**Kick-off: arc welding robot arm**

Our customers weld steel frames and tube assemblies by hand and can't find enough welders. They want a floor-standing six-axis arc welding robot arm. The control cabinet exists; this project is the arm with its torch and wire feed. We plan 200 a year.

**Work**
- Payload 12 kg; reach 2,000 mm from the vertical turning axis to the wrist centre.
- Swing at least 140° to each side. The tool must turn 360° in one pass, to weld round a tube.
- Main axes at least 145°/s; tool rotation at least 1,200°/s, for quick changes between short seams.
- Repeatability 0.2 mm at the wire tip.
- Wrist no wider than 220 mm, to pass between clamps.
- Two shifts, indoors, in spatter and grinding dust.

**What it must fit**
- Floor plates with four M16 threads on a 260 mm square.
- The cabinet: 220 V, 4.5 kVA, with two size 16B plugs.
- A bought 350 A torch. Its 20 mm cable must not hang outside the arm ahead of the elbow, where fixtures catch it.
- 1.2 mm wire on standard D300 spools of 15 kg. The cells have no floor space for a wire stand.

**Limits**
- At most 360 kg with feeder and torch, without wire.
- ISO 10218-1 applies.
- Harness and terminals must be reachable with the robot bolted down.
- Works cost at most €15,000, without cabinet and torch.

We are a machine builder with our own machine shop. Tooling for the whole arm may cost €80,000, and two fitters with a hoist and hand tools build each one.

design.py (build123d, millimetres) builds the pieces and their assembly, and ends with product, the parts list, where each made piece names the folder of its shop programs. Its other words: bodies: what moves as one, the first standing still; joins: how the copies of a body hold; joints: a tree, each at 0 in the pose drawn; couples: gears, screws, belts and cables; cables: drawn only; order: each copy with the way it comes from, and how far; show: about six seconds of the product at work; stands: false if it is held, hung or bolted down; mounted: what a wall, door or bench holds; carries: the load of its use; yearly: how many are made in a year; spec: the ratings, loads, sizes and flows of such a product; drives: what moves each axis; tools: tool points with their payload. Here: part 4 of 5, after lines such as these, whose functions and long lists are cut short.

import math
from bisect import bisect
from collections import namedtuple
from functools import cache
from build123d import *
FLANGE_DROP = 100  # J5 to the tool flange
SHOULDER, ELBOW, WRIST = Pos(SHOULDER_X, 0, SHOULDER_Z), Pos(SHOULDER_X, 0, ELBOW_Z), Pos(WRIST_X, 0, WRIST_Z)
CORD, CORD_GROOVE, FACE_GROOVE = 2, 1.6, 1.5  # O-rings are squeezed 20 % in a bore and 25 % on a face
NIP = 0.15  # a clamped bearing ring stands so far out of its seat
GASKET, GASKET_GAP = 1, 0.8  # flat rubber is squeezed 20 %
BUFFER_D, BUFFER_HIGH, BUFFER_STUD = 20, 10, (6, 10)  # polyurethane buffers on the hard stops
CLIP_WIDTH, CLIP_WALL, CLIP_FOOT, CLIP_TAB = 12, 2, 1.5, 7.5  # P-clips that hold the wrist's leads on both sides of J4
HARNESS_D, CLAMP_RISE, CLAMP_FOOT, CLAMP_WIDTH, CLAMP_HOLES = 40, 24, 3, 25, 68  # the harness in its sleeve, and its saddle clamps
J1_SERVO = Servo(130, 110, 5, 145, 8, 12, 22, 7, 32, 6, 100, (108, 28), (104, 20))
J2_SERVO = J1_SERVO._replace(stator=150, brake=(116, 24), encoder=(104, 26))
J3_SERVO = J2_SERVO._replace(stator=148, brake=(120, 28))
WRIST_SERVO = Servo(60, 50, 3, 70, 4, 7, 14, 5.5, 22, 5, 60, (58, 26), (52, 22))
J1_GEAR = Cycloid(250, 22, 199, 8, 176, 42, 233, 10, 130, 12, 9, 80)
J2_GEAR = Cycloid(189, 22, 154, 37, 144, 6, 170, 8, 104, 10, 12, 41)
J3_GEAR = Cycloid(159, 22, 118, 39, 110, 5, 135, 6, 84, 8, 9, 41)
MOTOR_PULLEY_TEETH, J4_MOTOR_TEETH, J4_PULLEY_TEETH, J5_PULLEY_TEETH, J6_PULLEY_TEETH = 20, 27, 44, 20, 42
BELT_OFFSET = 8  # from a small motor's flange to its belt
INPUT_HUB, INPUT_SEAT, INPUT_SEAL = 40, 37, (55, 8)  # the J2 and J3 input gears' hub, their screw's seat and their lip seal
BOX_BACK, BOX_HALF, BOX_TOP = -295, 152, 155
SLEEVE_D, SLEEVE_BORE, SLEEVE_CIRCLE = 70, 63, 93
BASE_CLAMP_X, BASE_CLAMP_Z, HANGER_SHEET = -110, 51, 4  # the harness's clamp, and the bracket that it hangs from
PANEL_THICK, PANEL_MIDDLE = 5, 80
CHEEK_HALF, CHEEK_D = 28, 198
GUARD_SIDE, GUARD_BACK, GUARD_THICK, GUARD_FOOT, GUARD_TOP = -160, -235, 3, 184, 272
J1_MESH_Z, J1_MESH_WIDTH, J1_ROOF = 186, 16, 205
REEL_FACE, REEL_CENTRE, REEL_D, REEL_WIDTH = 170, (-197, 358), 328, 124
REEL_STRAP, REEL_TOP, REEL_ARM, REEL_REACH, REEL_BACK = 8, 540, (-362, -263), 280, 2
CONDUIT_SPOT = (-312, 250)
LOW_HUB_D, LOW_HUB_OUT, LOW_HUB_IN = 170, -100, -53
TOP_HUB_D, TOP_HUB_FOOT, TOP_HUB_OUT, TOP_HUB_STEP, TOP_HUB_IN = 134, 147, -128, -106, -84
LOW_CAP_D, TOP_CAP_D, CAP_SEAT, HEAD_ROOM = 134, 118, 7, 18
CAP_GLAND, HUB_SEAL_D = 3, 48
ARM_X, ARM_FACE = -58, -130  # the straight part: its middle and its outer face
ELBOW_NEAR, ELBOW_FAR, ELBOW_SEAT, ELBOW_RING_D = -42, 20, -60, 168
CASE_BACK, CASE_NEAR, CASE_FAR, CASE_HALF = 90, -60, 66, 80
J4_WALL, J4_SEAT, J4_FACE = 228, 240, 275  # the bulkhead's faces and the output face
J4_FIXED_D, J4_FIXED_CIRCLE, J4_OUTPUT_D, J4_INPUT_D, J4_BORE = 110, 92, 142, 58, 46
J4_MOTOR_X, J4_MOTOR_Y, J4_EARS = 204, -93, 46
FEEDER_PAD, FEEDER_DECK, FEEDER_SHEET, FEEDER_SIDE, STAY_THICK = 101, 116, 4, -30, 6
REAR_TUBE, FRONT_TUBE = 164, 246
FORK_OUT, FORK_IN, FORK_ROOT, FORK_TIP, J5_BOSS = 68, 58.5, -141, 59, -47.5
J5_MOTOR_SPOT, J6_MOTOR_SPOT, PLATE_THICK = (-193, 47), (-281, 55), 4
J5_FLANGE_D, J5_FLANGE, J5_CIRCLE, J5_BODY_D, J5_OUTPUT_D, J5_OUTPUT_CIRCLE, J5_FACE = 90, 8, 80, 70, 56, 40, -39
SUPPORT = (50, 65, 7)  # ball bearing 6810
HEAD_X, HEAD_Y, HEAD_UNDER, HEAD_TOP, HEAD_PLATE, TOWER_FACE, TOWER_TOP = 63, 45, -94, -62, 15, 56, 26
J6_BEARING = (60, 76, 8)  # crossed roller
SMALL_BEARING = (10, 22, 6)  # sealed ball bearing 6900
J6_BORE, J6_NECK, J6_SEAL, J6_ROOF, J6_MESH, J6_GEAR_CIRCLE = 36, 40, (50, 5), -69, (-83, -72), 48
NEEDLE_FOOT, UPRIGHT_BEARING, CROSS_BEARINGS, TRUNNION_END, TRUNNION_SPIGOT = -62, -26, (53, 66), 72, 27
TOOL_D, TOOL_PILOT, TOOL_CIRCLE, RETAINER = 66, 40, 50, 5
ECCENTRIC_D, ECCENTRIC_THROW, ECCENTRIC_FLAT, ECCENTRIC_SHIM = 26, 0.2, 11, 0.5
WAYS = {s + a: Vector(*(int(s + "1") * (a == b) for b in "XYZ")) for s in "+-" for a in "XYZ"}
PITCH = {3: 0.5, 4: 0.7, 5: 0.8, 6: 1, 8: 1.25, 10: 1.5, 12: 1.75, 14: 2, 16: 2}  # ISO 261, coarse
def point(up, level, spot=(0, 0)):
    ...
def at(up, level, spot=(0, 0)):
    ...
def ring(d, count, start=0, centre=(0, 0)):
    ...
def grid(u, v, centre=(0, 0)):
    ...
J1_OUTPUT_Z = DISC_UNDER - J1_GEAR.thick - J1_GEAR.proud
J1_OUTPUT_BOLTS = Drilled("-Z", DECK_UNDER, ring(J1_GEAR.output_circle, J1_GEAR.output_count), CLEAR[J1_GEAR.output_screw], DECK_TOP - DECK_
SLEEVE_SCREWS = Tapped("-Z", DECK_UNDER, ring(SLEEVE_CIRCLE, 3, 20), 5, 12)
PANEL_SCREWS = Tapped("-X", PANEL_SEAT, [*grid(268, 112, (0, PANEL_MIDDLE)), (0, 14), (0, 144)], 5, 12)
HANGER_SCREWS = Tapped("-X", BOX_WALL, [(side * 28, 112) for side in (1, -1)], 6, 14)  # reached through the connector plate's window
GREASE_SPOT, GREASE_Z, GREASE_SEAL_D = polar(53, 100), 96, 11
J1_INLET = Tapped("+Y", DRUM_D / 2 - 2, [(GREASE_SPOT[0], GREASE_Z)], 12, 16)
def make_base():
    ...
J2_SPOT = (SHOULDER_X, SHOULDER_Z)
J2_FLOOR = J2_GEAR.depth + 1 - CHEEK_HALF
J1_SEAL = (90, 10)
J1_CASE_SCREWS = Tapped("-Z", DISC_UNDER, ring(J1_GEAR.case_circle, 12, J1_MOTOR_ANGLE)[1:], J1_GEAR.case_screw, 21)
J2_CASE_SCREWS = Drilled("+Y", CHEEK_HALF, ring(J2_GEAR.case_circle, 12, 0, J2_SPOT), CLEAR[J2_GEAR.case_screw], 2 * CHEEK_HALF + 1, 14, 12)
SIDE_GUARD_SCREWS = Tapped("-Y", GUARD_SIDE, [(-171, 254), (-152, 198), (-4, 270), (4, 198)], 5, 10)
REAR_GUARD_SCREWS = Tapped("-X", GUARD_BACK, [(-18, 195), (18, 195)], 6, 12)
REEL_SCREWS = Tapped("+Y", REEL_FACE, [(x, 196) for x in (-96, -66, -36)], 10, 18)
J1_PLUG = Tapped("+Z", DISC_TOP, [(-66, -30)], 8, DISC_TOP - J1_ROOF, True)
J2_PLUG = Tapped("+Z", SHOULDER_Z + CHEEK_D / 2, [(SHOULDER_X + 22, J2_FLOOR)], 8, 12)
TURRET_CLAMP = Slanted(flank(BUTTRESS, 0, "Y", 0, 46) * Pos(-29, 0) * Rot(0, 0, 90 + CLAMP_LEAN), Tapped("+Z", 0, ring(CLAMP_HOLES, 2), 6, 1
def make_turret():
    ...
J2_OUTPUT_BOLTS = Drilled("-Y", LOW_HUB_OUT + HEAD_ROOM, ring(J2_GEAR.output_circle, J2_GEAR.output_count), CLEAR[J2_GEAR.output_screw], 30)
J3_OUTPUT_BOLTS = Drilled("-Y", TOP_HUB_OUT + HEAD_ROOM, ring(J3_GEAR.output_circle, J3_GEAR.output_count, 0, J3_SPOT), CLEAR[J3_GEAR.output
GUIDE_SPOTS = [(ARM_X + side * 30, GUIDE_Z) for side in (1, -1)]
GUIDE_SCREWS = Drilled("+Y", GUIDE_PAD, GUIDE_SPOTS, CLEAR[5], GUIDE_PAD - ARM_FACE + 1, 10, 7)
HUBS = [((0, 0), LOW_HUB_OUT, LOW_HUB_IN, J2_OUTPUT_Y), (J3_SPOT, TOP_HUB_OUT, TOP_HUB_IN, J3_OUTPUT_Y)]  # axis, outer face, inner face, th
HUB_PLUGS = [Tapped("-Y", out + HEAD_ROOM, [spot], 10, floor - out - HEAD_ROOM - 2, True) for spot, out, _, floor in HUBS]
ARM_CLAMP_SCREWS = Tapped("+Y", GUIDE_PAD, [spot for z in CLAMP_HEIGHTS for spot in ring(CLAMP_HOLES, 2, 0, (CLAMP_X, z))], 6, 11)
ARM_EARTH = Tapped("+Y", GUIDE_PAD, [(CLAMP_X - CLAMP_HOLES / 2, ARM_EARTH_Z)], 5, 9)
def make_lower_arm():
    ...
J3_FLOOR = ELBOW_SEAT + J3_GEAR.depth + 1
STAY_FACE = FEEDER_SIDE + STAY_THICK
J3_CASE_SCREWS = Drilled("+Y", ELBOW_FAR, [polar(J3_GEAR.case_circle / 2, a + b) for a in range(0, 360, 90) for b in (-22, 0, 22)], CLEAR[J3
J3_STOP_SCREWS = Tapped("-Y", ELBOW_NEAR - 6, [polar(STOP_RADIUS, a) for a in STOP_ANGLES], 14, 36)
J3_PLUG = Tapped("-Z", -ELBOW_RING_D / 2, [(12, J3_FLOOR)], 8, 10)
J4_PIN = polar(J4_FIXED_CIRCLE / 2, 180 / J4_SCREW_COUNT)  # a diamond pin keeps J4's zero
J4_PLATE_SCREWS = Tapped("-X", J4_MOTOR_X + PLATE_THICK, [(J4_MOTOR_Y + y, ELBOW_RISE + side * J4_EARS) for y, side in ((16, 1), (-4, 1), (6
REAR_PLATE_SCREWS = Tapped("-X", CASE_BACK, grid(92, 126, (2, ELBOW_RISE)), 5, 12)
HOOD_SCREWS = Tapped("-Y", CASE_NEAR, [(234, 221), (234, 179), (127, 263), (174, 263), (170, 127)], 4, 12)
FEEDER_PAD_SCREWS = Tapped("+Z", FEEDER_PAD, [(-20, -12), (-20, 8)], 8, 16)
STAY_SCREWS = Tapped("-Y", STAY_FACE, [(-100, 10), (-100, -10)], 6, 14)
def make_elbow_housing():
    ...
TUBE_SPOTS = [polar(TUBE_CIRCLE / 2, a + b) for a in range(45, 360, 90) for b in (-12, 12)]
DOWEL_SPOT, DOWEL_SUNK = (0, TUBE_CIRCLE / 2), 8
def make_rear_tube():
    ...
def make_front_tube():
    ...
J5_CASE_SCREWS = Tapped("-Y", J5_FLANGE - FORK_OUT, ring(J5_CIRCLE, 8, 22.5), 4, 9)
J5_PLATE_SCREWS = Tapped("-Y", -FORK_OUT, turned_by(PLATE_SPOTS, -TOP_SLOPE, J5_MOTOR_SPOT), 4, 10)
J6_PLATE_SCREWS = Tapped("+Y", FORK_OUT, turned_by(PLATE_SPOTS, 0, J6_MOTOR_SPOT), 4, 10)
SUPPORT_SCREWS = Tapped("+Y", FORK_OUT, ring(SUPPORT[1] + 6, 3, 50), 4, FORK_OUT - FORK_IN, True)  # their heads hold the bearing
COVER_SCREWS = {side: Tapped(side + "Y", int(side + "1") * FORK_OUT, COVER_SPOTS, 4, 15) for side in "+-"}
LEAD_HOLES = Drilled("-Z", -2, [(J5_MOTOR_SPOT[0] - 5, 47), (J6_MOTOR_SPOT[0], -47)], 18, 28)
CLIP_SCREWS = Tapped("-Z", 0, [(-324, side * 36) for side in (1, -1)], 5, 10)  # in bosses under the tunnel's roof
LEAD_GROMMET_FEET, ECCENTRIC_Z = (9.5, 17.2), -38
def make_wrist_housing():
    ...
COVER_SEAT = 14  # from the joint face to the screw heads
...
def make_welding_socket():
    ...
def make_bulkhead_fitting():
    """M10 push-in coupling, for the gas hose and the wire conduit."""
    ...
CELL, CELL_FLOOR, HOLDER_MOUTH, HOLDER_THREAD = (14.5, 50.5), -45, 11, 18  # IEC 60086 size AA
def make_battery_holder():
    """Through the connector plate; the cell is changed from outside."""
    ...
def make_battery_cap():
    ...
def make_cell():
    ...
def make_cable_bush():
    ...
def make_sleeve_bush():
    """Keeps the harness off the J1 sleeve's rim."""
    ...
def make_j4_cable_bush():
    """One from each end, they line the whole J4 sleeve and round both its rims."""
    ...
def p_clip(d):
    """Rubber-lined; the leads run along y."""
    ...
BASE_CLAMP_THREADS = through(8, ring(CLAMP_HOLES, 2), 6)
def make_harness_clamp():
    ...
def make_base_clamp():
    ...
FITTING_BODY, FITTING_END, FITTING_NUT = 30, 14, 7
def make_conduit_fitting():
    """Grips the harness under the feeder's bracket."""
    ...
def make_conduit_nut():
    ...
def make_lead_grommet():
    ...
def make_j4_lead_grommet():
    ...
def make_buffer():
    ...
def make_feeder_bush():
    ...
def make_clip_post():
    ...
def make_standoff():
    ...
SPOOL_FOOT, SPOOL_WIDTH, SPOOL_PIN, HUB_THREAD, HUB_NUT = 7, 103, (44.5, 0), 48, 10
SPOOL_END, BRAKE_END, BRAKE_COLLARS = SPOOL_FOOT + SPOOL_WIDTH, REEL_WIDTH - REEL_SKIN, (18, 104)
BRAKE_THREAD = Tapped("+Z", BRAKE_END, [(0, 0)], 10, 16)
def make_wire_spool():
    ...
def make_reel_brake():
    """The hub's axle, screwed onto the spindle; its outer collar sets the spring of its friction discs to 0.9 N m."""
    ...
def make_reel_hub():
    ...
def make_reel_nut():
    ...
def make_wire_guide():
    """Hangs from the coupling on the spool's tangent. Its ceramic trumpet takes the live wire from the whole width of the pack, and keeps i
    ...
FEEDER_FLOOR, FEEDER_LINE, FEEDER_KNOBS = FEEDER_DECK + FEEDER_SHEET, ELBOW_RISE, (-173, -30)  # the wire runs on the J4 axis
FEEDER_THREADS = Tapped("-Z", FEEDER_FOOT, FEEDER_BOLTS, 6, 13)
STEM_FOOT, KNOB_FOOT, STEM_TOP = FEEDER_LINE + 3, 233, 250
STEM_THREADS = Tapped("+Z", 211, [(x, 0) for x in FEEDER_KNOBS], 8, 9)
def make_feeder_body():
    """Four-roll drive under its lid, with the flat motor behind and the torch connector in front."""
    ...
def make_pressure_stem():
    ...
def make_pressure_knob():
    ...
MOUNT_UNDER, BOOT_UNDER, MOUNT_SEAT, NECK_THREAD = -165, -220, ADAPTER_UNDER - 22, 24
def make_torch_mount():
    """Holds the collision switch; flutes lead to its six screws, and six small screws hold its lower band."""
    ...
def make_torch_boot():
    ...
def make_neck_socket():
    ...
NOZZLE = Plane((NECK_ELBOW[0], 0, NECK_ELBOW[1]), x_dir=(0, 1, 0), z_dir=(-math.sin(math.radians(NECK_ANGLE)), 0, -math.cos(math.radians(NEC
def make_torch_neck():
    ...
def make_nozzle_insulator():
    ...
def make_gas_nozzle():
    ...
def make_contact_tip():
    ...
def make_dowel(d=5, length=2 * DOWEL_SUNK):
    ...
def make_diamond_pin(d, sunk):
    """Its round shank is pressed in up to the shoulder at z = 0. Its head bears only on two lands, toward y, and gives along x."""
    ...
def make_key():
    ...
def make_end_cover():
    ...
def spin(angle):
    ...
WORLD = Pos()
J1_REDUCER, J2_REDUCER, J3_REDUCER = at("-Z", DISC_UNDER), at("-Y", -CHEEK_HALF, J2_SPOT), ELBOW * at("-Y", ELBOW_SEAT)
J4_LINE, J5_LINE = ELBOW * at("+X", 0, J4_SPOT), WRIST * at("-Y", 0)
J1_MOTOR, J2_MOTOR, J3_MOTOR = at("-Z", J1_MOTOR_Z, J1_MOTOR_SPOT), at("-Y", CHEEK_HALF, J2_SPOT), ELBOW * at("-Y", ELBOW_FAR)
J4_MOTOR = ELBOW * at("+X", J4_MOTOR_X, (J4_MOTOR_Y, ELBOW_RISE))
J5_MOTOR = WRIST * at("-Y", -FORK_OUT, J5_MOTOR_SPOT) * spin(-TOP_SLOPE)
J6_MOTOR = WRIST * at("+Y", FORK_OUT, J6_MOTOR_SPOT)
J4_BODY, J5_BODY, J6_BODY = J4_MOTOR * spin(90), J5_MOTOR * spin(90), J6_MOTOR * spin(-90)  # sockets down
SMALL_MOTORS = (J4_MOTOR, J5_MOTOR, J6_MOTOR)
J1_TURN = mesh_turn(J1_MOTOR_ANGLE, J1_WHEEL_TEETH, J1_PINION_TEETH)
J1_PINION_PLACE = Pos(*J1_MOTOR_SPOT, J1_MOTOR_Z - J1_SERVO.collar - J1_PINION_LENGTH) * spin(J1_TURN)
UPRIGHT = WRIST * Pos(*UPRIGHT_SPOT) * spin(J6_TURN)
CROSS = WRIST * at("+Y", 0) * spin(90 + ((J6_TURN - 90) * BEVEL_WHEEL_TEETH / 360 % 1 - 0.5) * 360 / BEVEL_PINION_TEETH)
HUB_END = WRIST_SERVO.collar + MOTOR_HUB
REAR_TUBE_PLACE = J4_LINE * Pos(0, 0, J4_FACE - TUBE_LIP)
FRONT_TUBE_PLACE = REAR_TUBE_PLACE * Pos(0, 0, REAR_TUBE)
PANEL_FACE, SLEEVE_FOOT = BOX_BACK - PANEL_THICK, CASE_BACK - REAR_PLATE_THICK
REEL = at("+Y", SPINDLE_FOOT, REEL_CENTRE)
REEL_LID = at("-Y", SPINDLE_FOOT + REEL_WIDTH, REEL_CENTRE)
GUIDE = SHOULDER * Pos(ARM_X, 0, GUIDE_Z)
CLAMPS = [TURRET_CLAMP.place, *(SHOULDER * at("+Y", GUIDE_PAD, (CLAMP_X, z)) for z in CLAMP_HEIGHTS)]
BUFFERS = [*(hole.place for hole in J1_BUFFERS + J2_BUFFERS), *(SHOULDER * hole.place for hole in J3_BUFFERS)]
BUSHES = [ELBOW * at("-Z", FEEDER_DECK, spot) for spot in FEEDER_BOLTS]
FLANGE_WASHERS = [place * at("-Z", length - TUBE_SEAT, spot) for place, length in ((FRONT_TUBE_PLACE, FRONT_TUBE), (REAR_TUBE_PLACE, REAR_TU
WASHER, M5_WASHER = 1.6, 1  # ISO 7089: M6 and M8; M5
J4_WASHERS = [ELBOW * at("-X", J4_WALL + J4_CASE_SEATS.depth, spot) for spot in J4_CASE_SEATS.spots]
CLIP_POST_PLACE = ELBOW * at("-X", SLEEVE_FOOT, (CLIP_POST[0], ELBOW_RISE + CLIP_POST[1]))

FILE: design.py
# Each P-clip's place and size: all three of the wrist's leads before J4; after it J5's, and J6's with the switch's.
CLIPS = {"J4 lead clip": (CLIP_POST_PLACE * Pos(0, 0, CLIP_POST_HIGH) * spin(-90), 14),
         "J5 lead clip": (WRIST * at("-Z", CLIP_SCREWS.level, CLIP_SCREWS.spots[0]) * spin(-90), 7),
         "J6 lead clip": (WRIST * at("-Z", CLIP_SCREWS.level, CLIP_SCREWS.spots[1]) * spin(90), 11)}
SQUEEZE = (GASKET - GASKET_GAP) / 2


def lift(place, z):
    return place * Pos(0, 0, z)


def flip(place, z):
    """At z along a place's axis, looking back along it."""
    return place * at("-Z", z)


def clip(name):
    place, d = CLIPS[name]
    return place * p_clip(d)


def clocking(up, level, spot):
    """A diamond pin beside a pilot: it gives toward the pilot's axis, and bears round it."""
    return Plane(point(up, level, spot), x_dir=point(up, 0, spot), z_dir=WAYS[up]).location


def wrist_belt(side, motor, teeth):
    sense = int(side + "1")
    place = WRIST * at(side + "Y", sense * (FORK_OUT + BELT_OFFSET), motor) * spin(math.degrees(math.atan2(sense * motor[1], -motor[0])))
    return place * belt(math.hypot(*motor), MOTOR_PULLEY_TEETH, teeth)


def groove(place, g):
    return lift(place, -min(g.depth / 2, 6))


# ---------------------------------------------------------------- screws, all set with threadlocker, and plugs, set with sealant
Screws = namedtuple("Screws", "standard d length places")
CAP, BUTTON, GRUB = "ISO4762", "ISO7380", "ISO4026"


def seats(frame, holes, rise=0):
    """Where the heads bear: in the holes' counterbores, or `rise` above their face."""
    return [lift(frame * at(holes.up, holes.level, spot), rise - getattr(holes, "sunk", 0)) for spot in holes.spots]


def motor_seats(place, s):
    return [flip(place * Pos(*spot), -s.flange) for spot in ring(s.circle, 4, 45)]


def panel_seats(spots, rise):
    return [at("-X", PANEL_FACE - rise, spot) for spot in spots]


SCREWS = {
    "J1 output bolt": Screws(CAP, 12, 45, seats(WORLD, J1_OUTPUT_BOLTS)),
    "J1 sleeve screw": Screws(CAP, 5, 16, seats(WORLD, SLEEVE_SCREWS, 5)),
    "Connector plate screw": Screws(CAP, 5, 16, seats(WORLD, PANEL_SCREWS, PANEL_THICK + GASKET_GAP)),
    "Socket screw": Screws(CAP, 4, 8, panel_seats(PANEL.tapped[0].spots, 4)),
    "Earth screw": Screws(CAP, 5, 6, [at("+X", BOX_BACK + 1, EARTH_SPOT)]),
    "Board screw": Screws(BUTTON, 3, 6, [at("+X", BOX_BACK + BOARD_RISE + BOARD_THICK, spot) for spot in grid(*BOARD_HOLES, BOARD_SPOT)]),
    "Battery screw": Screws(BUTTON, 3, 6, panel_seats(ring(BATTERY_HOLES, 2, 0, BATTERY_SPOT), 2)),
    "J1 case bolt": Screws(CAP, 10, 40, seats(WORLD, J1_CASE_SCREWS, J1_GEAR.thick)),
    "J1 inlet plug": Screws(GRUB, 12, 12, seats(WORLD, J1_INLET)),
    "Base clamp screw": Screws(BUTTON, 6, 12, [at("+Z", HANGER_UNDER + HANGER_SHEET, spot) for spot in BASE_CLAMP_SPOTS]),
    "Clamp bracket screw": Screws(CAP, 6, 16, seats(WORLD, HANGER_SCREWS, HANGER_SHEET)),
    "Turret clamp screw": Screws(CAP, 6, 12, seats(*TURRET_CLAMP, CLAMP_FOOT)),
    "Arm clamp screw": Screws(CAP, 6, 12, seats(SHOULDER, ARM_CLAMP_SCREWS, CLAMP_FOOT)),

    "Arm earth screw": Screws(CAP, 5, 8, seats(SHOULDER, ARM_EARTH, 1)),
    "J1 gear screw": Screws(CAP, 6, 12, seats(Pos(0, 0, J1_MESH_Z), J1_WHEEL_HOLES[0])),
    "J1 pinion screw": Screws(BUTTON, 6, 12, [flip(J1_PINION_PLACE, -2)]),
    "J1 motor screw": Screws(CAP, 8, 25, motor_seats(J1_MOTOR, J1_SERVO)),
    "J2 case bolt": Screws(CAP, 8, 60, seats(WORLD, J2_CASE_SCREWS)),
    "J2 motor screw": Screws(CAP, 8, 20, motor_seats(J2_MOTOR, J2_SERVO)),
    "J2 input screw": Screws(CAP, 6, 16, [lift(J2_MOTOR, INPUT_SEAT + 1)]),
    "Turret grease plug": Screws(GRUB, 8, 10, seats(WORLD, J1_PLUG) + seats(WORLD, J2_PLUG)),
    "Side guard screw": Screws(BUTTON, 5, 10, seats(WORLD, SIDE_GUARD_SCREWS, GUARD_THICK)),
    "Rear guard screw": Screws(BUTTON, 6, 12, seats(WORLD, REAR_GUARD_SCREWS, GUARD_THICK)),
    "Reel bracket bolt": Screws(CAP, 10, 20, seats(WORLD, REEL_SCREWS, REEL_STRAP)),
    "Spindle screw": Screws(CAP, 6, 16, seats(REEL, SPINDLE_HOLES[0])),
    "Reel cover screw": Screws(BUTTON, 10, 16, [lift(REEL, REEL_WIDTH)]),
    "J2 output bolt": Screws(CAP, 10, 45, seats(SHOULDER, J2_OUTPUT_BOLTS)),
    "J3 output bolt": Screws(CAP, 8, 40, seats(SHOULDER, J3_OUTPUT_BOLTS)),
    "Hub grease plug": Screws(GRUB, 10, 10, [seat for hole in HUB_PLUGS for seat in seats(SHOULDER, hole, -6)]),
    "Cable guide screw": Screws(CAP, 5, 60, seats(SHOULDER, GUIDE_SCREWS)),
    "J3 case bolt": Screws(CAP, 6, 50, seats(ELBOW, J3_CASE_SCREWS)),
    "J3 motor screw": Screws(CAP, 8, 25, motor_seats(J3_MOTOR, J3_SERVO)),
    "J3 input screw": Screws(CAP, 6, 16, [lift(J3_MOTOR, INPUT_SEAT + 1)]),
    "J3 stop bolt": Screws(CAP, 14, 30, seats(ELBOW, J3_STOP_SCREWS)),
    "Elbow grease plug": Screws(GRUB, 8, 8, seats(ELBOW, J3_PLUG)),
    "J4 case screw": Screws(CAP, 5, 20, [lift(place, M5_WASHER) for place in J4_WASHERS]),
    "J4 clip screw": Screws(CAP, 5, 10, [lift(CLIPS["J4 lead clip"][0], CLIP_FOOT)]),
    "Wrist clip screw": Screws(CAP, 5, 10, seats(WRIST, CLIP_SCREWS, CLIP_FOOT)),
    "J4 pulley screw": Screws(CAP, 3, 16, seats(flip(J4_LINE, J4_INPUT_END + 3), J4_PULLEY.holes[0])),
    "J4 plate screw": Screws(CAP, 4, 12, seats(ELBOW, J4_PLATE_SCREWS, PLATE_THICK)),
    "Rear plate screw": Screws(CAP, 5, 12, seats(ELBOW, REAR_PLATE_SCREWS, REAR_PLATE_THICK)),
    "J4 sleeve screw": Screws(CAP, 4, 10, seats(lift(J4_LINE, SLEEVE_FOOT), J4_SLEEVE_HOLES[0])),
    "J4 cover screw": Screws(CAP, 4, 50, seats(ELBOW, HOOD_SCREWS, HOOD_SEAT)),
    "Feeder bracket bolt": Screws(CAP, 8, 30, seats(ELBOW, FEEDER_PAD_SCREWS, FEEDER_FLOOR - FEEDER_PAD)),
    "Stay screw": Screws(CAP, 6, 16, seats(ELBOW, STAY_SCREWS, STAY_THICK)),
    "Skirt screw": Screws(BUTTON, 6, 10, [ELBOW * at("-Y", FEEDER_SIDE - FEEDER_SHEET, spot) for spot in SKIRT_SPOTS]),
    "Feeder screw": Screws(CAP, 6, 25, [lift(place, BUSH_FLANGE + WASHER) for place in BUSHES]),
    "J4 output bolt": Screws(CAP, 8, 30, seats(J4_LINE, J4_OUTPUT_HOLES)),
    "Forearm bolt": Screws(BUTTON, 8, 30, [lift(place, WASHER) for place in FLANGE_WASHERS[len(TUBE_SPOTS):]]),
    "Wrist bolt": Screws(BUTTON, 8, 30, [lift(place, WASHER) for place in FLANGE_WASHERS[:len(TUBE_SPOTS)]]),
    "J5 case screw": Screws(CAP, 4, 16, seats(WRIST, J5_CASE_SCREWS, J5_FLANGE)),
    "J5 output screw": Screws(CAP, 4, 12, seats(WRIST, J5_OUTPUT_BOLTS)),
    "J5 plate screw": Screws(CAP, 4, 12, seats(WRIST, J5_PLATE_SCREWS, PLATE_THICK)),
    "J6 plate screw": Screws(CAP, 4, 12, seats(WRIST, J6_PLATE_SCREWS, PLATE_THICK)),
    "Support bearing screw": Screws(BUTTON, 4, 8, seats(WRIST, SUPPORT_SCREWS)),
    "J5 cover screw": Screws(CAP, 4, 20, seats(WRIST, COVER_SCREWS["-"], COVER_SEAT)),
    "J6 cover screw": Screws(CAP, 4, 20, seats(WRIST, COVER_SCREWS["+"], COVER_SEAT)),
    "J5 pulley screw": Screws(BUTTON, 4, 10, [lift(J5_LINE, PULLEY_END + 1.5)]),
    "J6 pulley screw": Screws(BUTTON, 4, 10, [lift(CROSS, PULLEY_END + 1.5)]),
    "Eccentric screw": Screws(GRUB, 4, 8, seats(WRIST, ECCENTRIC_SCREWS, UPRIGHT_SPOT[1] + ECCENTRIC_FLAT + 8 - TOWER_FACE)),
    "Spur grease plug": Screws(GRUB, 5, 6, seats(WRIST, SPUR_PLUGS)),
    "Bevel grease plug": Screws(GRUB, 5, 6, [seat for hole in BEVEL_PLUGS for seat in seats(WRIST, hole)]),
    "Bevel wheel screw": Screws(BUTTON, 4, 8, [lift(UPRIGHT, BEVEL_WHEEL_TOP + 1)]),
    "Trunnion screw": Screws(CAP, 4, 16, seats(WRIST * at("+Y", 0), TRUNNION_HOLES[0])),
    "Head bolt": Screws(CAP, 5, 35, seats(WRIST, HEAD_BOLTS)),
    "Retainer screw": Screws(BUTTON, 5, 12, seats(WRIST, RETAINER_SCREWS, RETAINER + NIP)),
    "Ring gear screw": Screws(BUTTON, 3, 20, seats(WRIST, J6_WHEEL_HOLES[0])),
    "Adapter screw": Screws(CAP, 4, 20, seats(WRIST, ADAPTER_BOLTS)),
    "Torch mount screw": Screws(CAP, 5, 30, seats(WRIST, MOUNT_SCREWS, ADAPTER_UNDER - MOUNT_SEAT)),
    **{f"J{k} motor screw": Screws(CAP, 4, 12, motor_seats(place, WRIST_SERVO)) for k, place in enumerate(SMALL_MOTORS, 4)},
    **{f"J{k} motor shaft screw": Screws(BUTTON, 4, 12, [lift(place, HUB_END + 1.5)]) for k, place in enumerate(SMALL_MOTORS, 4)},
}


def fitted(name):
    s = SCREWS[name]
    return [place * screw(s.standard, s.d, s.length) for place in s.places]


if __name__ == "__main__":
    small_inner, small_outer = bearing_rings(*SMALL_BEARING, 14.4)
    support_inner, support_outer = bearing_rings(*SUPPORT, 56)
    race_inner, race_outer = bearing_rings(*J6_BEARING, 68)
    needles, needle_cup = needle_bearing()
    liner, spacer, key = make_j4_cable_bush(), make_pulley_spacer(), make_key()
    insert = solid_of(tube(GUIDE_INSERT[0], 5, -GUIDE_INSERT[1], 0))
    socket, standoff, fitting, stem, knob = make_socket(), make_standoff(), make_bulkhead_fitting(), make_pressure_stem(), make_pressure_knob()
    motor_pulley_, motor_plate_ = make_wrist_motor_pulley(), make_wrist_motor_plate()
    buffer, clamp, bush, gasket, grommet = make_buffer(), make_harness_clamp(), make_feeder_bush(), make_wrist_gasket(), make_lead_grommet()
    assembly = Compound(children=[
        WORLD * make_base(),  # Base-1
        WORLD * make_j1_cable_sleeve(),  # J1 cable sleeve-1
        at("+X", PANEL_FACE) * make_connector_plate(),  # Connector plate-1
        at("+X", BOX_BACK - SQUEEZE) * make_connector_gasket(),  # Connector gasket-1
        *[place * socket for place in panel_seats(SOCKET_SPOTS, 0)],  # Harness socket
        at("-X", PANEL_FACE, WELD_SPOT) * make_welding_socket(),  # Welding socket-1
        at("-X", PANEL_FACE, GAS_SPOT) * fitting,  # Gas coupling-1
        *[place * ring_part(10, 5.3, 1) for place in (at("+X", BOX_BACK, EARTH_SPOT), *seats(SHOULDER, ARM_EARTH))],  # Earth washer
        *[at("+X", BOX_BACK, spot) * standoff for spot in grid(*BOARD_HOLES, BOARD_SPOT)],  # Standoff
        at("+X", BOX_BACK + BOARD_RISE, BOARD_SPOT) * make_battery_board(),  # Battery board-1
        at("-X", PANEL_FACE, BATTERY_SPOT) * make_battery_holder(),  # Battery holder-1
        at("-X", PANEL_FACE, BATTERY_SPOT) * make_cell(),  # Encoder battery-1
        at("-X", PANEL_FACE, BATTERY_SPOT) * make_battery_cap(),  # Battery cap-1
        J1_REDUCER * cycloid_output(J1_GEAR),  # J1 reducer output-1
        J1_REDUCER * cycloid_case(J1_GEAR, J1_CASE_HOLES),  # J1 reducer case-1
        WORLD * make_j1_reducer_input(),  # J1 reducer input-1
        groove(J1_REDUCER, J1_GEAR) * o_ring("J1"),  # J1 O-ring-1
        Pos(0, 0, SLEEVE_RING) * o_ring("J1 sleeve"),  # J1 sleeve O-ring-1
        Pos(0, 0, J1_OUTPUT_Z - FACE_GROOVE / 2) * o_ring("J1 seat"),  # J1 seat O-ring-1
        Pos(*GREASE_SPOT, J1_OUTPUT_Z - FACE_GROOVE / 2) * o_ring("J1 inlet"),  # J1 inlet O-ring-1
        WORLD * make_sleeve_bush(),  # J1 cable bush-1
        WORLD * make_base_clamp_bracket(),  # Base clamp bracket-1
        at("-Z", HANGER_UNDER, (BASE_CLAMP_X, 0)) * spin(90) * make_base_clamp(),  # Base clamp-1
        *[place * clamp for place in CLAMPS],  # Harness clamp
        *[place * buffer for place in BUFFERS],  # Stop buffer
        lift(J1_MOTOR, J1_SERVO.pilot_height + FACE_GROOVE / 2) * o_ring("J1 motor"),  # J1 motor O-ring-1
        Pos(0, 0, J1_MESH_Z) * make_j1_centre_gear(),  # J1 centre gear-1
        WORLD * make_turret(),  # Turret-1
        Pos(0, 0, J1_ROOF) * ring_part(J1_SEAL[0], SLEEVE_D, J1_SEAL[1]),  # J1 lip seal-1
        J1_MOTOR * servo_stator(J1_SERVO),  # J1 motor stator-1
        J1_MOTOR * spin(-J1_TURN) * servo_rotor(J1_SERVO),  # J1 motor rotor-1
        J1_MOTOR * servo_brake(J1_SERVO),  # J1 motor brake-1
        J1_MOTOR * spin(180) * servo_encoder(J1_SERVO),  # J1 motor encoder-1
        J1_PINION_PLACE * make_j1_pinion(),  # J1 pinion-1
        flip(J1_PINION_PLACE, 0) * ring_part(30, 6.6, 2),  # J1 pinion washer-1
        at("-Y", GUARD_SIDE) * make_side_guard(),  # Side guard-1
        WORLD * make_rear_guard(),  # Rear guard-1
        WORLD * make_reel_bracket(),  # Reel bracket-1
        lift(REEL, -REEL_BACK) * make_reel_plate(),  # Reel plate-1
        REEL * make_reel_spindle(),  # Reel spindle-1
        REEL * make_reel_brake(),  # Reel brake-1
        REEL * make_reel_hub(),  # Reel hub-1
        lift(REEL, SPOOL_FOOT) * make_wire_spool(),  # Wire spool-1
        REEL * make_reel_nut(),  # Reel nut-1
        REEL_LID * make_reel_cover(),  # Reel cover-1
        Pos(*CONDUIT_SPOT) * make_wire_guide(),  # Wire guide-1
        at("+Z", REEL_TOP, CONDUIT_SPOT) * fitting,  # Conduit coupling-1
        J2_REDUCER * cycloid_case(J2_GEAR, J2_CASE_HOLES),  # J2 reducer case-1
        J2_REDUCER * cycloid_output(J2_GEAR),  # J2 reducer output-1
        J2_MOTOR * input_gear(CHEEK_HALF - J2_FLOOR, J2_SERVO),  # J2 reducer input-1
        groove(J2_REDUCER, J2_GEAR) * o_ring("J2"),  # J2 O-ring-1
        at("+Y", J2_FLOOR, J2_SPOT) * ring_part(INPUT_SEAL[0], INPUT_HUB, INPUT_SEAL[1]),  # J2 lip seal-1
        J2_MOTOR * servo_stator(J2_SERVO),  # J2 motor stator-1
        J2_MOTOR * servo_rotor(J2_SERVO),  # J2 motor rotor-1
        J2_MOTOR * servo_brake(J2_SERVO),  # J2 motor brake-1
        J2_MOTOR * servo_encoder(J2_SERVO),  # J2 motor encoder-1
        SHOULDER * make_lower_arm(),  # Lower arm-1
        SHOULDER * at("-Y", LOW_HUB_OUT + CAP_SEAT) * make_shoulder_cap(),  # Shoulder cap-1
        ELBOW * at("-Y", TOP_HUB_OUT + CAP_SEAT) * make_elbow_cap(),  # Elbow cap-1
        SHOULDER * at("-Y", LOW_HUB_OUT + CAP_SEAT - CAP_GLAND / 2) * o_ring("Shoulder cap"),  # Shoulder cap O-ring-1
        ELBOW * at("-Y", TOP_HUB_OUT + CAP_SEAT - CAP_GLAND / 2) * o_ring("Elbow cap"),  # Elbow cap O-ring-1
        *[SHOULDER * at("-Y", floor - FACE_GROOVE / 2, spot) * o_ring("Hub") for spot, *_, floor in HUBS],  # Hub O-ring
        *[lift(place, INPUT_SEAT) * ring_part(9.2, 6.2, 1) for place in (J2_MOTOR, J3_MOTOR)],  # Input seal washer
        GUIDE * make_cable_guide(),  # Cable guide-1
        *[SHOULDER * at("+Y", ARM_FACE, spot) * insert for spot in GUIDE_SPOTS],  # Guide insert
        ELBOW * make_elbow_housing(),  # Elbow housing-1
        J3_REDUCER * cycloid_case(J3_GEAR, J3_CASE_HOLES),  # J3 reducer case-1
        J3_REDUCER * cycloid_output(J3_GEAR),  # J3 reducer output-1
        J3_MOTOR * input_gear(ELBOW_FAR - J3_FLOOR, J3_SERVO),  # J3 reducer input-1
        groove(J3_REDUCER, J3_GEAR) * o_ring("J3"),  # J3 O-ring-1
        ELBOW * at("+Y", J3_FLOOR) * ring_part(INPUT_SEAL[0], INPUT_HUB, INPUT_SEAL[1]),  # J3 lip seal-1
        J3_MOTOR * servo_stator(J3_SERVO),  # J3 motor stator-1
        J3_MOTOR * servo_rotor(J3_SERVO),  # J3 motor rotor-1
        J3_MOTOR * servo_brake(J3_SERVO),  # J3 motor brake-1
        J3_MOTOR * servo_encoder(J3_SERVO),  # J3 motor encoder-1
        J4_LINE * make_j4_circular_spline(),  # J4 circular spline-1
        J4_LINE * make_j4_flexspline(),  # J4 flexspline-1
        J4_LINE * make_j4_wave_generator(),  # J4 wave generator-1
        J4_LINE * clocking("+Z", J4_SEAT, J4_PIN) * make_diamond_pin(5, DOWEL_SUNK),  # J4 dowel-1
        *[place * ring_part(10, 5.3, M5_WASHER) for place in J4_WASHERS],  # J4 case washer
        flip(J4_LINE, J4_INPUT_END + 3) * make_j4_pulley(),  # J4 pulley-1
        J4_MOTOR * make_j4_motor_plate(),  # J4 motor plate-1
        J4_MOTOR * servo_stator(WRIST_SERVO),  # J4 motor stator-1
        J4_MOTOR * servo_rotor(WRIST_SERVO),  # J4 motor rotor-1
        J4_MOTOR * servo_brake(WRIST_SERVO),  # J4 motor brake-1
        J4_BODY * servo_encoder(WRIST_SERVO),  # J4 motor encoder-1
        lift(J4_MOTOR, WRIST_SERVO.collar) * make_j4_motor_pulley(),  # J4 motor pulley-1
        lift(J4_MOTOR, BELT_OFFSET) * belt(-J4_MOTOR_Y, J4_MOTOR_TEETH, J4_PULLEY_TEETH),  # J4 belt-1
        ELBOW * make_j4_motor_cover(),  # J4 motor cover-1
        ELBOW * at("-Y", CASE_NEAR) * make_j4_cover_plate(),  # J4 cover plate-1
        ELBOW * at("-Y", CASE_NEAR, HOOD_LEAD.spot) * make_j4_lead_grommet(),  # J4 lead grommet-1
        lift(J4_LINE, SLEEVE_FOOT) * make_elbow_rear_plate(),  # Elbow rear plate-1
        lift(J4_LINE, SLEEVE_FOOT) * make_j4_cable_sleeve(),  # J4 cable sleeve-1
        *[place * liner for place in (flip(J4_LINE, SLEEVE_FOOT + J4_SLEEVE_START), lift(J4_LINE, SLEEVE_FOOT + J4_SLEEVE_END))],  # J4 cable bush
        CLIP_POST_PLACE * make_clip_post(),  # Clip post-1
        clip("J4 lead clip"),  # J4 lead clip-1
        ELBOW * make_feeder_spacer(),  # Feeder spacer-1
        ELBOW * make_feeder_bracket(),  # Feeder bracket-1
        ELBOW * Pos(*HARNESS_EYE.spot, FEEDER_DECK) * make_conduit_fitting(),  # Harness fitting-1
        ELBOW * Pos(*HARNESS_EYE.spot, FEEDER_FLOOR) * make_conduit_nut(),  # Harness fitting nut-1
        lift(ELBOW, FEEDER_FLOOR) * make_feeder_insulator(),  # Feeder insulator-1
        *[place * bush for place in BUSHES],  # Feeder bush
        *[lift(place, BUSH_FLANGE) * ring_part(12, 6.4, WASHER) for place in BUSHES],  # Feeder washer

        ELBOW * at("-Y", STAY_FACE) * make_feeder_stay(),  # Feeder stay-1
        ELBOW * make_feeder_body(),  # Wire feeder-1
        *[ELBOW * Pos(x, 0) * stem for x in FEEDER_KNOBS],  # Pressure stem
        *[ELBOW * Pos(x, 0) * knob for x in FEEDER_KNOBS],  # Pressure knob
        REAR_TUBE_PLACE * make_rear_tube(),  # Rear forearm tube-1
        FRONT_TUBE_PLACE * make_front_tube(),  # Front forearm tube-1
        *[FRONT_TUBE_PLACE * Pos(*DOWEL_SPOT, z - DOWEL_SUNK) * make_dowel() for z in (0, FRONT_TUBE)],  # Forearm dowel
        *[place * ring_part(16, 8.4, WASHER) for place in FLANGE_WASHERS],  # Flange washer
        WRIST * make_wrist_housing(),  # Wrist housing-1
        clip("J5 lead clip"),  # J5 lead clip-1
        clip("J6 lead clip"),  # J6 lead clip-1
        J5_LINE * make_j5_circular_spline(),  # J5 circular spline-1
        J5_LINE * make_j5_flexspline(),  # J5 flexspline-1
        J5_LINE * make_j5_wave_generator(),  # J5 wave generator-1
        J5_LINE * key,  # J5 input key-1
        flip(J5_LINE, PULLEY_END) * make_j5_pulley(),  # J5 pulley-1
        *[place * motor_plate_ for place in SMALL_MOTORS[1:]],  # Wrist motor plate
        *[lift(place, WRIST_SERVO.collar) * motor_pulley_ for place in SMALL_MOTORS[1:]],  # Wrist motor pulley
        *[lift(place, HUB_END) * ring_part(18, 4.5, 1.5) for place in SMALL_MOTORS],  # Motor shaft washer
        J5_MOTOR * servo_stator(WRIST_SERVO),  # J5 motor stator-1
        J5_MOTOR * servo_rotor(WRIST_SERVO),  # J5 motor rotor-1
        J5_MOTOR * servo_brake(WRIST_SERVO),  # J5 motor brake-1
        J5_BODY * servo_encoder(WRIST_SERVO, True),  # J5 motor encoder-1
        J6_MOTOR * servo_stator(WRIST_SERVO),  # J6 motor stator-1
        J6_MOTOR * servo_rotor(WRIST_SERVO),  # J6 motor rotor-1
        J6_MOTOR * servo_brake(WRIST_SERVO),  # J6 motor brake-1
        J6_BODY * servo_encoder(WRIST_SERVO, True),  # J6 motor encoder-1
        wrist_belt("-", J5_MOTOR_SPOT, J5_PULLEY_TEETH),  # J5 belt-1
        wrist_belt("+", J6_MOTOR_SPOT, J6_PULLEY_TEETH),  # J6 belt-1
        WRIST * make_j5_belt_cover(),  # J5 belt cover-1
        WRIST * make_j6_belt_cover(),  # J6 belt cover-1
        *[WRIST * at("-Y", y) * gasket for y in (SQUEEZE - FORK_OUT, FORK_OUT + GASKET - SQUEEZE)],  # Wrist gasket
        *[WRIST * Pos(*spot, z) * grommet for spot, z in zip(LEAD_HOLES.spots, LEAD_GROMMET_FEET)],  # Wrist lead grommet
        WRIST * at("+Y", FORK_OUT - SUPPORT[2]) * support_inner,  # Support bearing inner ring-1
        WRIST * at("+Y", FORK_OUT - SUPPORT[2]) * support_outer,  # Support bearing outer ring-1
        WRIST * make_head_plate(),  # Head plate-1
        *[WRIST * Pos(*spot, HEAD_TOP - DOWEL_SUNK) * make_dowel() for spot in HEAD_DOWELS.spots],  # Head dowel
        WRIST * make_wrist_head(),  # Wrist head-1
        WRIST * at("+Y", 0) * make_trunnion(),  # Trunnion-1
        CROSS * make_cross_shaft(),  # Cross shaft-1
        CROSS * key,  # Cross shaft key-1
        flip(CROSS, PULLEY_END) * make_j6_pulley(),  # J6 pulley-1
        lift(CROSS, UPRIGHT_SPOT[1]) * make_bevel_pinion(),  # Bevel pinion-1
        flip(CROSS, CROSS_BEARINGS[0]) * ring_part(13, BEVEL_PINION_BORE + 0.1, BEVEL_SHIM),  # Bevel pinion shim-1
        *[lift(place, TRUNNION_END) * spacer for place in (J5_LINE, CROSS)],  # Pulley spacer
        *[lift(place, PULLEY_END) * ring_part(18, 4.5, 1.5) for place in (J5_LINE, CROSS)],  # Pulley washer
        lift(UPRIGHT, BEVEL_WHEEL_TOP) * ring_part(12, 4.3, 1),  # Hub washer-1
        *[lift(CROSS, z) * small_inner for z in CROSS_BEARINGS],  # Cross bearing inner ring
        *[lift(CROSS, z) * small_outer for z in CROSS_BEARINGS],  # Cross bearing outer ring
        UPRIGHT * make_j6_pinion_shaft(),  # J6 pinion shaft-1
        WRIST * Pos(*UPRIGHT_SPOT) * make_j6_eccentric_sleeve(),  # J6 eccentric sleeve-1
        flip(WRIST * Pos(*ECCENTRIC_SPOT), NEEDLE_FOOT) * ring_part(ECCENTRIC_D - 0.1, 19, ECCENTRIC_SHIM),  # Eccentric shim-1
        flip(UPRIGHT, 0) * make_bevel_wheel(),  # Bevel wheel-1
        lift(UPRIGHT, UPRIGHT_BEARING) * small_inner,  # Upright bearing inner ring-1
        lift(UPRIGHT, UPRIGHT_BEARING) * small_outer,  # Upright bearing outer ring-1
        lift(UPRIGHT, NEEDLE_FOOT) * needles,  # Needle bearing cage-1
        lift(UPRIGHT, NEEDLE_FOOT) * needle_cup,  # Needle bearing cup-1
        flip(UPRIGHT, TOWER_TOP) * make_end_cover(),  # Head end cover-1
        lift(WRIST, J6_ROOF) * ring_part(J6_SEAL[0], J6_NECK, J6_SEAL[1]),  # J6 lip seal-1
        lift(WRIST, HEAD_UNDER) * race_inner,  # J6 bearing inner ring-1
        lift(WRIST, HEAD_UNDER) * race_outer,  # J6 bearing outer ring-1
        lift(WRIST, HEAD_UNDER - RETAINER) * make_j6_retainer(),  # J6 retainer-1
        WRIST * make_tool_flange(),  # Tool flange-1
        WRIST * make_j6_clamp_ring(),  # J6 clamp ring-1
        WRIST * make_j6_ring_gear(),  # J6 ring gear-1
        WRIST * make_cable_bush(),  # J6 cable bush-1
        WRIST * make_torch_adapter(),  # Torch adapter-1
        *[WRIST * place * make_diamond_pin(PIN_D, PIN_SUNK) for place in (clocking("+Z", -FLANGE_DROP, TOOL_PIN), clocking("-Z", ADAPTER_UNDER, MOUNT_PIN))],  # Torch dowel
        WRIST * make_torch_mount(),  # Torch mount-1
        WRIST * make_torch_boot(),  # Torch boot-1
        WRIST * make_neck_socket(),  # Neck socket-1
        WRIST * make_torch_neck(),  # Torch neck-1
        WRIST * NOZZLE * make_nozzle_insulator(),  # Nozzle insulator-1
        WRIST * NOZZLE * make_gas_nozzle(),  # Gas nozzle-1
        WRIST * NOZZLE * make_contact_tip(),  # Contact tip-1
        *fitted("J1 output bolt"),  # J1 output bolt
        *fitted("J1 sleeve screw"),  # J1 sleeve screw
        *fitted("Connector plate screw"),  # Connector plate screw
        *fitted("Socket screw"),  # Socket screw
        *fitted("Earth screw"),  # Earth screw
        *fitted("Board screw"),  # Board screw
        *fitted("Battery screw"),  # Battery screw
        *fitted("J1 case bolt"),  # J1 case bolt
        *fitted("J1 inlet plug"),  # J1 inlet plug
        *fitted("Base clamp screw"),  # Base clamp screw
        *fitted("Clamp bracket screw"),  # Clamp bracket screw
        *fitted("Turret clamp screw"),  # Turret clamp screw
        *fitted("Arm clamp screw"),  # Arm clamp screw
        *fitted("Arm earth screw"),  # Arm earth screw
        *fitted("J1 gear screw"),  # J1 gear screw
        *fitted("J1 pinion screw"),  # J1 pinion screw
        *fitted("J1 motor screw"),  # J1 motor screw
        *fitted("J2 case bolt"),  # J2 case bolt
        *fitted("J2 motor screw"),  # J2 motor screw
        *fitted("J2 input screw"),  # J2 input screw
        *fitted("Turret grease plug"),  # Turret grease plug
        *fitted("Side guard screw"),  # Side guard screw
        *fitted("Rear guard screw"),  # Rear guard screw
        *fitted("Reel bracket bolt"),  # Reel bracket bolt
        *fitted("Spindle screw"),  # Spindle screw
        *fitted("Reel cover screw"),  # Reel cover screw
        *fitted("J2 output bolt"),  # J2 output bolt
        *fitted("J3 output bolt"),  # J3 output bolt
        *fitted("Hub grease plug"),  # Hub grease plug
        *fitted("Cable guide screw"),  # Cable guide screw
        *fitted("J3 case bolt"),  # J3 case bolt
        *fitted("J3 motor screw"),  # J3 motor screw
        *fitted("J3 input screw"),  # J3 input screw
        *fitted("J3 stop bolt"),  # J3 stop bolt
        *fitted("Elbow grease plug"),  # Elbow grease plug
        *fitted("J4 case screw"),  # J4 case screw
        *fitted("J4 clip screw"),  # J4 clip screw
        *fitted("Wrist clip screw"),  # Wrist clip screw
        *fitted("J4 pulley screw"),  # J4 pulley screw
        *fitted("J4 plate screw"),  # J4 plate screw
        *fitted("Rear plate screw"),  # Rear plate screw
        *fitted("J4 sleeve screw"),  # J4 sleeve screw
        *fitted("J4 cover screw"),  # J4 cover screw
        *fitted("Feeder bracket bolt"),  # Feeder bracket bolt
        *fitted("Stay screw"),  # Stay screw
        *fitted("Skirt screw"),  # Skirt screw
        *fitted("Feeder screw"),  # Feeder screw
        *fitted("J4 output bolt"),  # J4 output bolt
        *fitted("Forearm bolt"),  # Forearm bolt
        *fitted("Wrist bolt"),  # Wrist bolt
        *fitted("J5 case screw"),  # J5 case screw
        *fitted("J5 output screw"),  # J5 output screw
        *fitted("J5 plate screw"),  # J5 plate screw
        *fitted("J6 plate screw"),  # J6 plate screw
        *fitted("Support bearing screw"),  # Support bearing screw
        *fitted("J5 cover screw"),  # J5 cover screw
        *fitted("J6 cover screw"),  # J6 cover screw
        *fitted("J5 pulley screw"),  # J5 pulley screw
        *fitted("J6 pulley screw"),  # J6 pulley screw
        *fitted("Eccentric screw"),  # Eccentric screw
        *fitted("Spur grease plug"),  # Spur grease plug
        *fitted("Bevel grease plug"),  # Bevel grease plug
        *fitted("Bevel wheel screw"),  # Bevel wheel screw
        *fitted("Trunnion screw"),  # Trunnion screw
        *fitted("Head bolt"),  # Head bolt
        *fitted("Retainer screw"),  # Retainer screw
        *fitted("Ring gear screw"),  # Ring gear screw
        *fitted("Adapter screw"),  # Adapter screw
        *fitted("Torch mount screw"),  # Torch mount screw
        *fitted("J4 motor screw"),  # J4 motor screw
        *fitted("J4 motor shaft screw"),  # J4 motor shaft screw
        *fitted("J5 motor screw"),  # J5 motor screw
        *fitted("J5 motor shaft screw"),  # J5 motor shaft screw
        *fitted("J6 motor screw"),  # J6 motor screw
        *fitted("J6 motor shaft screw"),  # J6 motor shaft screw
    ])


# ---------------------------------------------------------------- product
WHITE, GREY, DARK, BRIGHT, STEEL = "#dadada paint", "#8b8c8e paint", "#5a5b5d paint", "#e9eaec paint", "steel"
IRON, DUCTILE, CAST_ALU, ALU, MILD, GEAR_STEEL, NBR = "cast iron", "ductile iron", "aluminium A356", "aluminium 6061-T6", "mild steel S235", "case-hardening steel 16MnCr5", "rubber NBR"
MADE = {
    "Base": ("base", IRON, WHITE), "Turret": ("turret", DUCTILE, WHITE), "Lower arm": ("lower_arm", DUCTILE, WHITE), "Elbow housing": ("elbow_housing", CAST_ALU, WHITE),
    "Rear forearm tube": ("rear_tube", CAST_ALU, WHITE), "Front forearm tube": ("front_tube", CAST_ALU, WHITE), "Wrist housing": ("wrist_housing", CAST_ALU, WHITE),
    "J5 belt cover": ("j5_belt_cover", CAST_ALU, WHITE), "J6 belt cover": ("j6_belt_cover", CAST_ALU, WHITE), "Wrist head": ("wrist_head", CAST_ALU, WHITE),
    "Head plate": ("head_plate", ALU, WHITE), "Shoulder cap": ("shoulder_cap", ALU, WHITE), "Elbow cap": ("elbow_cap", ALU, WHITE),
    "J4 motor cover": ("j4_motor_cover", CAST_ALU, WHITE), "Cable guide": ("cable_guide", "PA12", WHITE),
    "J1 cable sleeve": ("j1_cable_sleeve", "steel C45", "blackened steel"), "J4 cable sleeve": ("j4_cable_sleeve", ALU, "aluminium"),
    "J1 centre gear": ("j1_centre_gear", "alloy steel 42CrMo4", STEEL), "J1 pinion": ("j1_pinion", GEAR_STEEL, STEEL), "J6 ring gear": ("j6_ring_gear", GEAR_STEEL, STEEL),
    "J6 pinion shaft": ("j6_pinion_shaft", GEAR_STEEL, STEEL), "Cross shaft": ("cross_shaft", "alloy steel 42CrMo4", STEEL), "Trunnion": ("trunnion", "steel C45", STEEL),
    "Tool flange": ("tool_flange", "alloy steel 42CrMo4", STEEL), "J6 clamp ring": ("j6_clamp_ring", "steel C45", STEEL), "Pulley spacer": ("pulley_spacer", "steel C45", STEEL),
    "J4 pulley": ("j4_pulley", ALU, "aluminium"), "J5 pulley": ("j5_pulley", ALU, "aluminium"), "J6 pulley": ("j6_pulley", ALU, "aluminium"),
    "J4 motor pulley": ("j4_motor_pulley", ALU, "aluminium"), "Wrist motor pulley": ("wrist_motor_pulley", ALU, "aluminium"),
    "Torch adapter": ("torch_adapter", ALU, "aluminium"), "Feeder spacer": ("feeder_spacer", ALU, DARK), "Reel spindle": ("reel_spindle", ALU, "aluminium"),
    "Reel cover": ("reel_cover", "aluminium 1050-H14", DARK), "Reel plate": ("reel_plate", MILD, DARK), "Reel bracket": ("reel_bracket", MILD, DARK),
    "Side guard": ("side_guard", MILD, DARK), "Rear guard": ("rear_guard", MILD, DARK), "Feeder bracket": ("feeder_bracket", MILD, DARK), "Feeder stay": ("feeder_stay", MILD, DARK),
    "Connector plate": ("connector_plate", MILD, "zinc steel"), "Elbow rear plate": ("elbow_rear_plate", MILD, WHITE), "J6 retainer": ("j6_retainer", MILD, "zinc steel"),
    "J4 motor plate": ("j4_motor_plate", MILD, "zinc steel"), "Wrist motor plate": ("wrist_motor_plate", MILD, "zinc steel"), "Battery board": ("battery_board", "FR4", "green plastic"),
    "J6 eccentric sleeve": ("j6_eccentric_sleeve", "steel C45", STEEL), "J4 cover plate": ("j4_cover_plate", MILD, WHITE), "Feeder insulator": ("feeder_insulator", "phenolic laminate", "#3b3230 plastic"),
    "Wrist gasket": ("wrist_gasket", NBR, "black rubber"), "Connector gasket": ("connector_gasket", NBR, "black rubber"), "Base clamp bracket": ("base_clamp_bracket", MILD, "zinc steel"),
}


def threads(*holes):
    return [{"male": False, "d": h.d, "pitch": PITCH[h.d], "from": list(point(h.up, h.level, s)), "to": list(point(h.up, h.level, s) - WAYS[h.up] * h.thread)} for h in holes for s in h.spots]


def thread(male, d, pitch, start, end):
    return [{"male": male, "d": d, "pitch": pitch, "from": [0, 0, start], "to": [0, 0, end]}]


def bought(name, grams, finish=STEEL, material=STEEL, **more):
    return {"bought": name, "grams": grams, "finish": finish, "material": material, **more}


def motor(axis, s, watts, grams):
    name = f"AC servo motor {s.frame} frame 220 V {watts} W with short shaft {s.shaft} x {s.reach}, 24 V brake and 23-bit absolute encoder"
    shares = {"stator": 0.6, "rotor": 0.22, "brake": 0.14, "encoder": 0.04}
    return {f"{axis} motor {part}": bought(name, round(grams * share), STEEL if part == "rotor" else GREY, **({"threads": threads(servo_end_screw(s))} if part == "rotor" else {})) for part, share in shares.items()}


def unit(name, *parts):
    return {piece: bought(name, grams, finish, **({"threads": threads(*holes)} if holes else {})) for piece, grams, finish, *holes in parts}


def bearing(piece, name, grams=None):
    return {f"{piece} {side} ring": bought(name, grams / 2) if grams else {"bought": name} for side in ("inner", "outer")}


def lip_seal(bore, outside, wide):
    return bought(f"radial shaft seal {bore} x {outside} x {wide} NBR", round(outside * wide / 20), "black rubber", "rubber NBR")


HOLDER = "panel battery holder AA with screw cap, spring contacts, leads and plug"
SPOOL_HUB = "insulating hub for D300 spools with drive pin and adjustable spring brake"
TORCH, FEEDER = "keyed MIG torch neck 350 A with gas nozzle and contact tip", "four-roll wire feeder 24 V 80 W with gas valve"
PIECES = {
    **{name: {"folder": folder, "material": material, "finish": finish} for name, (folder, material, finish) in MADE.items()},
    **{name: {"bought": f"{s.standard} M{s.d}x{s.length}"} for name, s in SCREWS.items()},
    **motor("J1", J1_SERVO, 2000, 9000), **motor("J2", J2_SERVO, 3000, 12000), **motor("J3", J3_SERVO, 1500, 11000),
    **motor("J4", WRIST_SERVO, 400, 1700), **motor("J5", WRIST_SERVO, 400, 1700), **motor("J6", WRIST_SERVO, 400, 1700),
    **unit("hollow cycloidal reducer, case 250, 980 N m, 36.75:1", ("J1 reducer case", 7000, DARK, ), ("J1 reducer output", 11800, STEEL, cycloid_threads(J1_GEAR)), ("J1 reducer input", 700, STEEL, J1_INPUT_THREADS)),
    **unit("cycloidal reducer, case 189, 1080 N m, 121:1", ("J2 reducer case", 3000, DARK, J2_CASE_HOLES), ("J2 reducer output", 7100, DARK, cycloid_threads(J2_GEAR)), ("J2 reducer input", 300, STEEL)),
    **unit("cycloidal reducer, case 159, 412 N m, 111:1", ("J3 reducer case", 2500, DARK, J3_CASE_HOLES), ("J3 reducer output", 3600, DARK, cycloid_threads(J3_GEAR)), ("J3 reducer input", 400, STEEL)),
    **unit(f"large-bore strain wave reducer size 32 with {J4_BORE} bore and crossed roller bearing, 50:1", ("J4 circular spline", 1300, STEEL, J4_FIXED_THREADS), ("J4 flexspline", 1500, STEEL),
           ("J4 wave generator", 400, STEEL, J4_INPUT_THREADS)),
    **unit("strain wave reducer size 20 with crossed roller bearing, 100:1", ("J5 circular spline", 520, STEEL), ("J5 flexspline", 330, STEEL, J5_OUTPUT_THREADS), ("J5 wave generator", 60, STEEL, PULLEY_THREAD)),
    **{name: {"bought": f"ORING {bore}x{cord}"} for name, (bore, cord) in O_RINGS.items()},
    "Input seal washer": bought("bonded seal washer M6, 6.2 x 9.2 x 1", 0.3),
    "J1 lip seal": lip_seal(SLEEVE_D, *J1_SEAL), "J2 lip seal": lip_seal(INPUT_HUB, *INPUT_SEAL), "J3 lip seal": lip_seal(INPUT_HUB, *INPUT_SEAL), "J6 lip seal": lip_seal(J6_NECK, *J6_SEAL),
    "Head end cover": bought("sealing end cover 32 x 7 NBR", 8, "#d9d9d6 plastic", "rubber NBR"),
    **bearing("Cross bearing", "BEARING 6900"), **bearing("Upright bearing", "BEARING 6900"),
    **unit("drawn cup needle roller bearing HK1612, 16 x 22 x 12", ("Needle bearing cage", 5, STEEL), ("Needle bearing cup", 7, STEEL)),
    **bearing("Support bearing", "sealed ball bearing 6810, 50 x 65 x 7", 52), **bearing("J6 bearing", "sealed crossed roller bearing 60 x 76 x 8", 90),
    "Bevel pinion": bought("hardened and ground bevel gear, module 1.25, 16 teeth", 10), "Bevel wheel": bought("hardened and ground bevel gear, module 1.25, 24 teeth", 22),
    **{f"J{k} belt": bought(f"toothed belt HTD {length}-5M-9", length // 27, "black rubber", "rubber") for k, length in ((4, 365), (5, 500), (6, 730))},
    "J1 pinion washer": bought("shaft end washer 30 x 6.6 x 2", 10), **{f"{name} washer": bought("shaft end washer 18 x 4.5 x 1.5", 3) for name in ("Motor shaft", "Pulley")},
    "Hub washer": bought("wide washer ISO 7093 M4", 1), "Earth washer": {"bought": "ISO7089 M5"}, "J4 case washer": {"bought": "ISO7089 M5"}, "Feeder washer": {"bought": "ISO7089 M6"}, "Flange washer": {"bought": "ISO7089 M8"},
    "Bevel pinion shim": bought("shim ring DIN 988 7 x 13 x 0.3", 0.2), "Eccentric shim": bought("shim ring DIN 988 19 x 26 x 0.5", 1),
    "J4 dowel": bought("hardened, ground diamond locating pin, head 4.97 x 8, shank 4 p6 x 8", 1.6), "Torch dowel": bought("hardened, ground diamond locating pin, head 3.97 x 6, shank 3 p6 x 6", 0.7),
    **{f"{name} key": bought("parallel key DIN 6885 AB 3 x 3 x 12", 0.8) for name in ("Cross shaft", "J5 input")}, **{f"{name} dowel": {"bought": "ISO2338 5x16"} for name in ("Head", "Forearm")},
    "Guide insert": {"bought": "INSERT M5x8"},
    "Harness socket": bought("heavy-duty socket size 16B, keyed, modular insert 400 V 40 A", 260, "#8d9094 paint", "aluminium"),
    "Welding socket": bought("welding panel socket 50-70, 400 A", 140, "black plastic", "brass"),
    "Gas coupling": bought("push-in bulkhead coupling M10", 25, "nickel", "brass", threads=thread(True, 10, PITCH[10], 0, -24)),
    "Conduit coupling": bought("insulating push-in bulkhead coupling M10", 5, "black plastic", "PA6-GF30", threads=thread(True, 10, PITCH[10], 0, -24)),
    "Wire guide": bought("insulating wire inlet guide M10 with ceramic trumpet", 14, "black plastic", "PA6-GF30", threads=thread(False, 10, PITCH[10], REEL_TOP - REEL_STRAP, REEL_TOP - REEL_STRAP - 16)),
    "Wrist lead grommet": bought("split sealing grommet 7 x 18", 1.5, "black rubber", "rubber EPDM"), "J4 lead grommet": bought("split grommet 7 x 16 for 2 mm sheet", 1.5, "black rubber", "rubber EPDM"),
    "Harness clamp": bought("rubber-lined saddle clamp 40", 75, "zinc steel"), "Base clamp": bought("rubber-lined saddle clamp 40 with M6 nuts", 90, "zinc steel", threads=threads(BASE_CLAMP_THREADS)),
    **{name: bought(f"rubber-lined P-clip DIN 3016, {d} x {CLIP_WIDTH}", 3 + d // 3, "zinc steel") for name, (_, d) in CLIPS.items()},
    "Clip post": bought("hexagon standoff M5 x 30, male and female", 12, "zinc steel", threads=thread(True, 5, PITCH[5], 0, -8) + thread(False, 5, PITCH[5], CLIP_POST_HIGH, CLIP_POST_HIGH - 10)),
    "Harness fitting": bought("conduit fitting M50 x 1.5 with strain relief", 60, "black plastic", "PA6", threads=thread(True, FITTING_THREAD, 1.5, 0, FITTING_END)),
    "Harness fitting nut": bought("lock nut M50 x 1.5", 8, "black plastic", "PA6", threads=thread(False, FITTING_THREAD, 1.5, 0, FITTING_NUT)),
    "Stop buffer": bought("polyurethane stop buffer 20 x 10 with M6 stud", 9, "black rubber", "TPU", threads=thread(True, BUFFER_STUD[0], PITCH[BUFFER_STUD[0]], 0, -BUFFER_STUD[1])),
    "Feeder bush": bought("insulating shoulder bush M6, 9 x 16", 1, "black plastic", "PA6-GF30"),
    "Standoff": bought("hexagon standoff M3 x 8, male and female", 1.5, "brass", "brass", threads=thread(True, 3, PITCH[3], 0, -PANEL_THICK) + thread(False, 3, PITCH[3], BOARD_RISE, BOARD_RISE - 6)),
    "Encoder battery": bought("primary lithium cell AA 3.6 V 2.7 Ah", 18),
    "Battery holder": bought(HOLDER, 12, "black plastic", "ABS", threads=thread(False, HOLDER_THREAD, 1, HOLDER_MOUTH, 3)),
    "Battery cap": bought(HOLDER, 8, "nickel", "brass", threads=thread(True, HOLDER_THREAD, 1, HOLDER_MOUTH, CELL_FLOOR + CELL[1])),
    "J6 cable bush": bought("flanged liner bush 35 x 36 x 36", 3, "black plastic", "PA6"), "J1 cable bush": bought("flanged liner bush 60 x 63 x 19", 9, "black plastic", "PA6"),
    "J4 cable bush": bought("flanged liner bush 39 x 41 x 103", 15, "black plastic", "PA6"),
    "Wire spool": bought("welding wire 1.2 mm on spool D300", 15000, "copper", prop=True),
    "Reel brake": bought(SPOOL_HUB, 260, threads=thread(True, 10, PITCH[10], SPINDLE_LENGTH, SPINDLE_LENGTH - 16) + threads(BRAKE_THREAD)),
    "Reel hub": bought(SPOOL_HUB, 190, "black plastic", "PA6-GF30", threads=thread(True, HUB_THREAD, 2, SPOOL_END - 1, SPOOL_END + HUB_NUT)),
    "Reel nut": bought("spool retaining nut M48 x 2", 28, "black plastic", "PA6-GF30", threads=thread(False, HUB_THREAD, 2, SPOOL_END, SPOOL_END + HUB_NUT)),
    "Wire feeder": bought(FEEDER, 5800, DARK, "aluminium", threads=threads(FEEDER_THREADS, STEM_THREADS)),
    "Pressure stem": bought(FEEDER, 30, threads=thread(True, 8, PITCH[8], STEM_FOOT, STEM_THREADS.level) + thread(True, 8, PITCH[8], KNOB_FOOT, STEM_TOP)),
    "Pressure knob": bought(FEEDER, 20, DARK, "ABS", threads=thread(False, 8, PITCH[8], KNOB_FOOT, STEM_TOP + 6)),
    "Torch mount": bought("insulating torch mount with collision switch 24 V", 1100, BRIGHT, "aluminium", threads=thread(False, NECK_THREAD, 1.5, BOOT_UNDER, BOOT_UNDER + 20)),
    "Torch boot": bought("rubber boot for the torch mount", 70, "#4a4b4d plastic", "rubber CR"),
    "Neck socket": bought(TORCH, 400, BRIGHT, "brass", threads=thread(True, NECK_THREAD, 1.5, BOOT_UNDER, BOOT_UNDER + 16)), "Torch neck": bought(TORCH, 480, BRIGHT, "copper"),
    "Nozzle insulator": bought(TORCH, 8, "#c9c9c6 plastic", "PTFE"), "Gas nozzle": bought(TORCH, 70, BRIGHT, "copper"), "Contact tip": bought(TORCH, 15, "copper", "copper"),
}
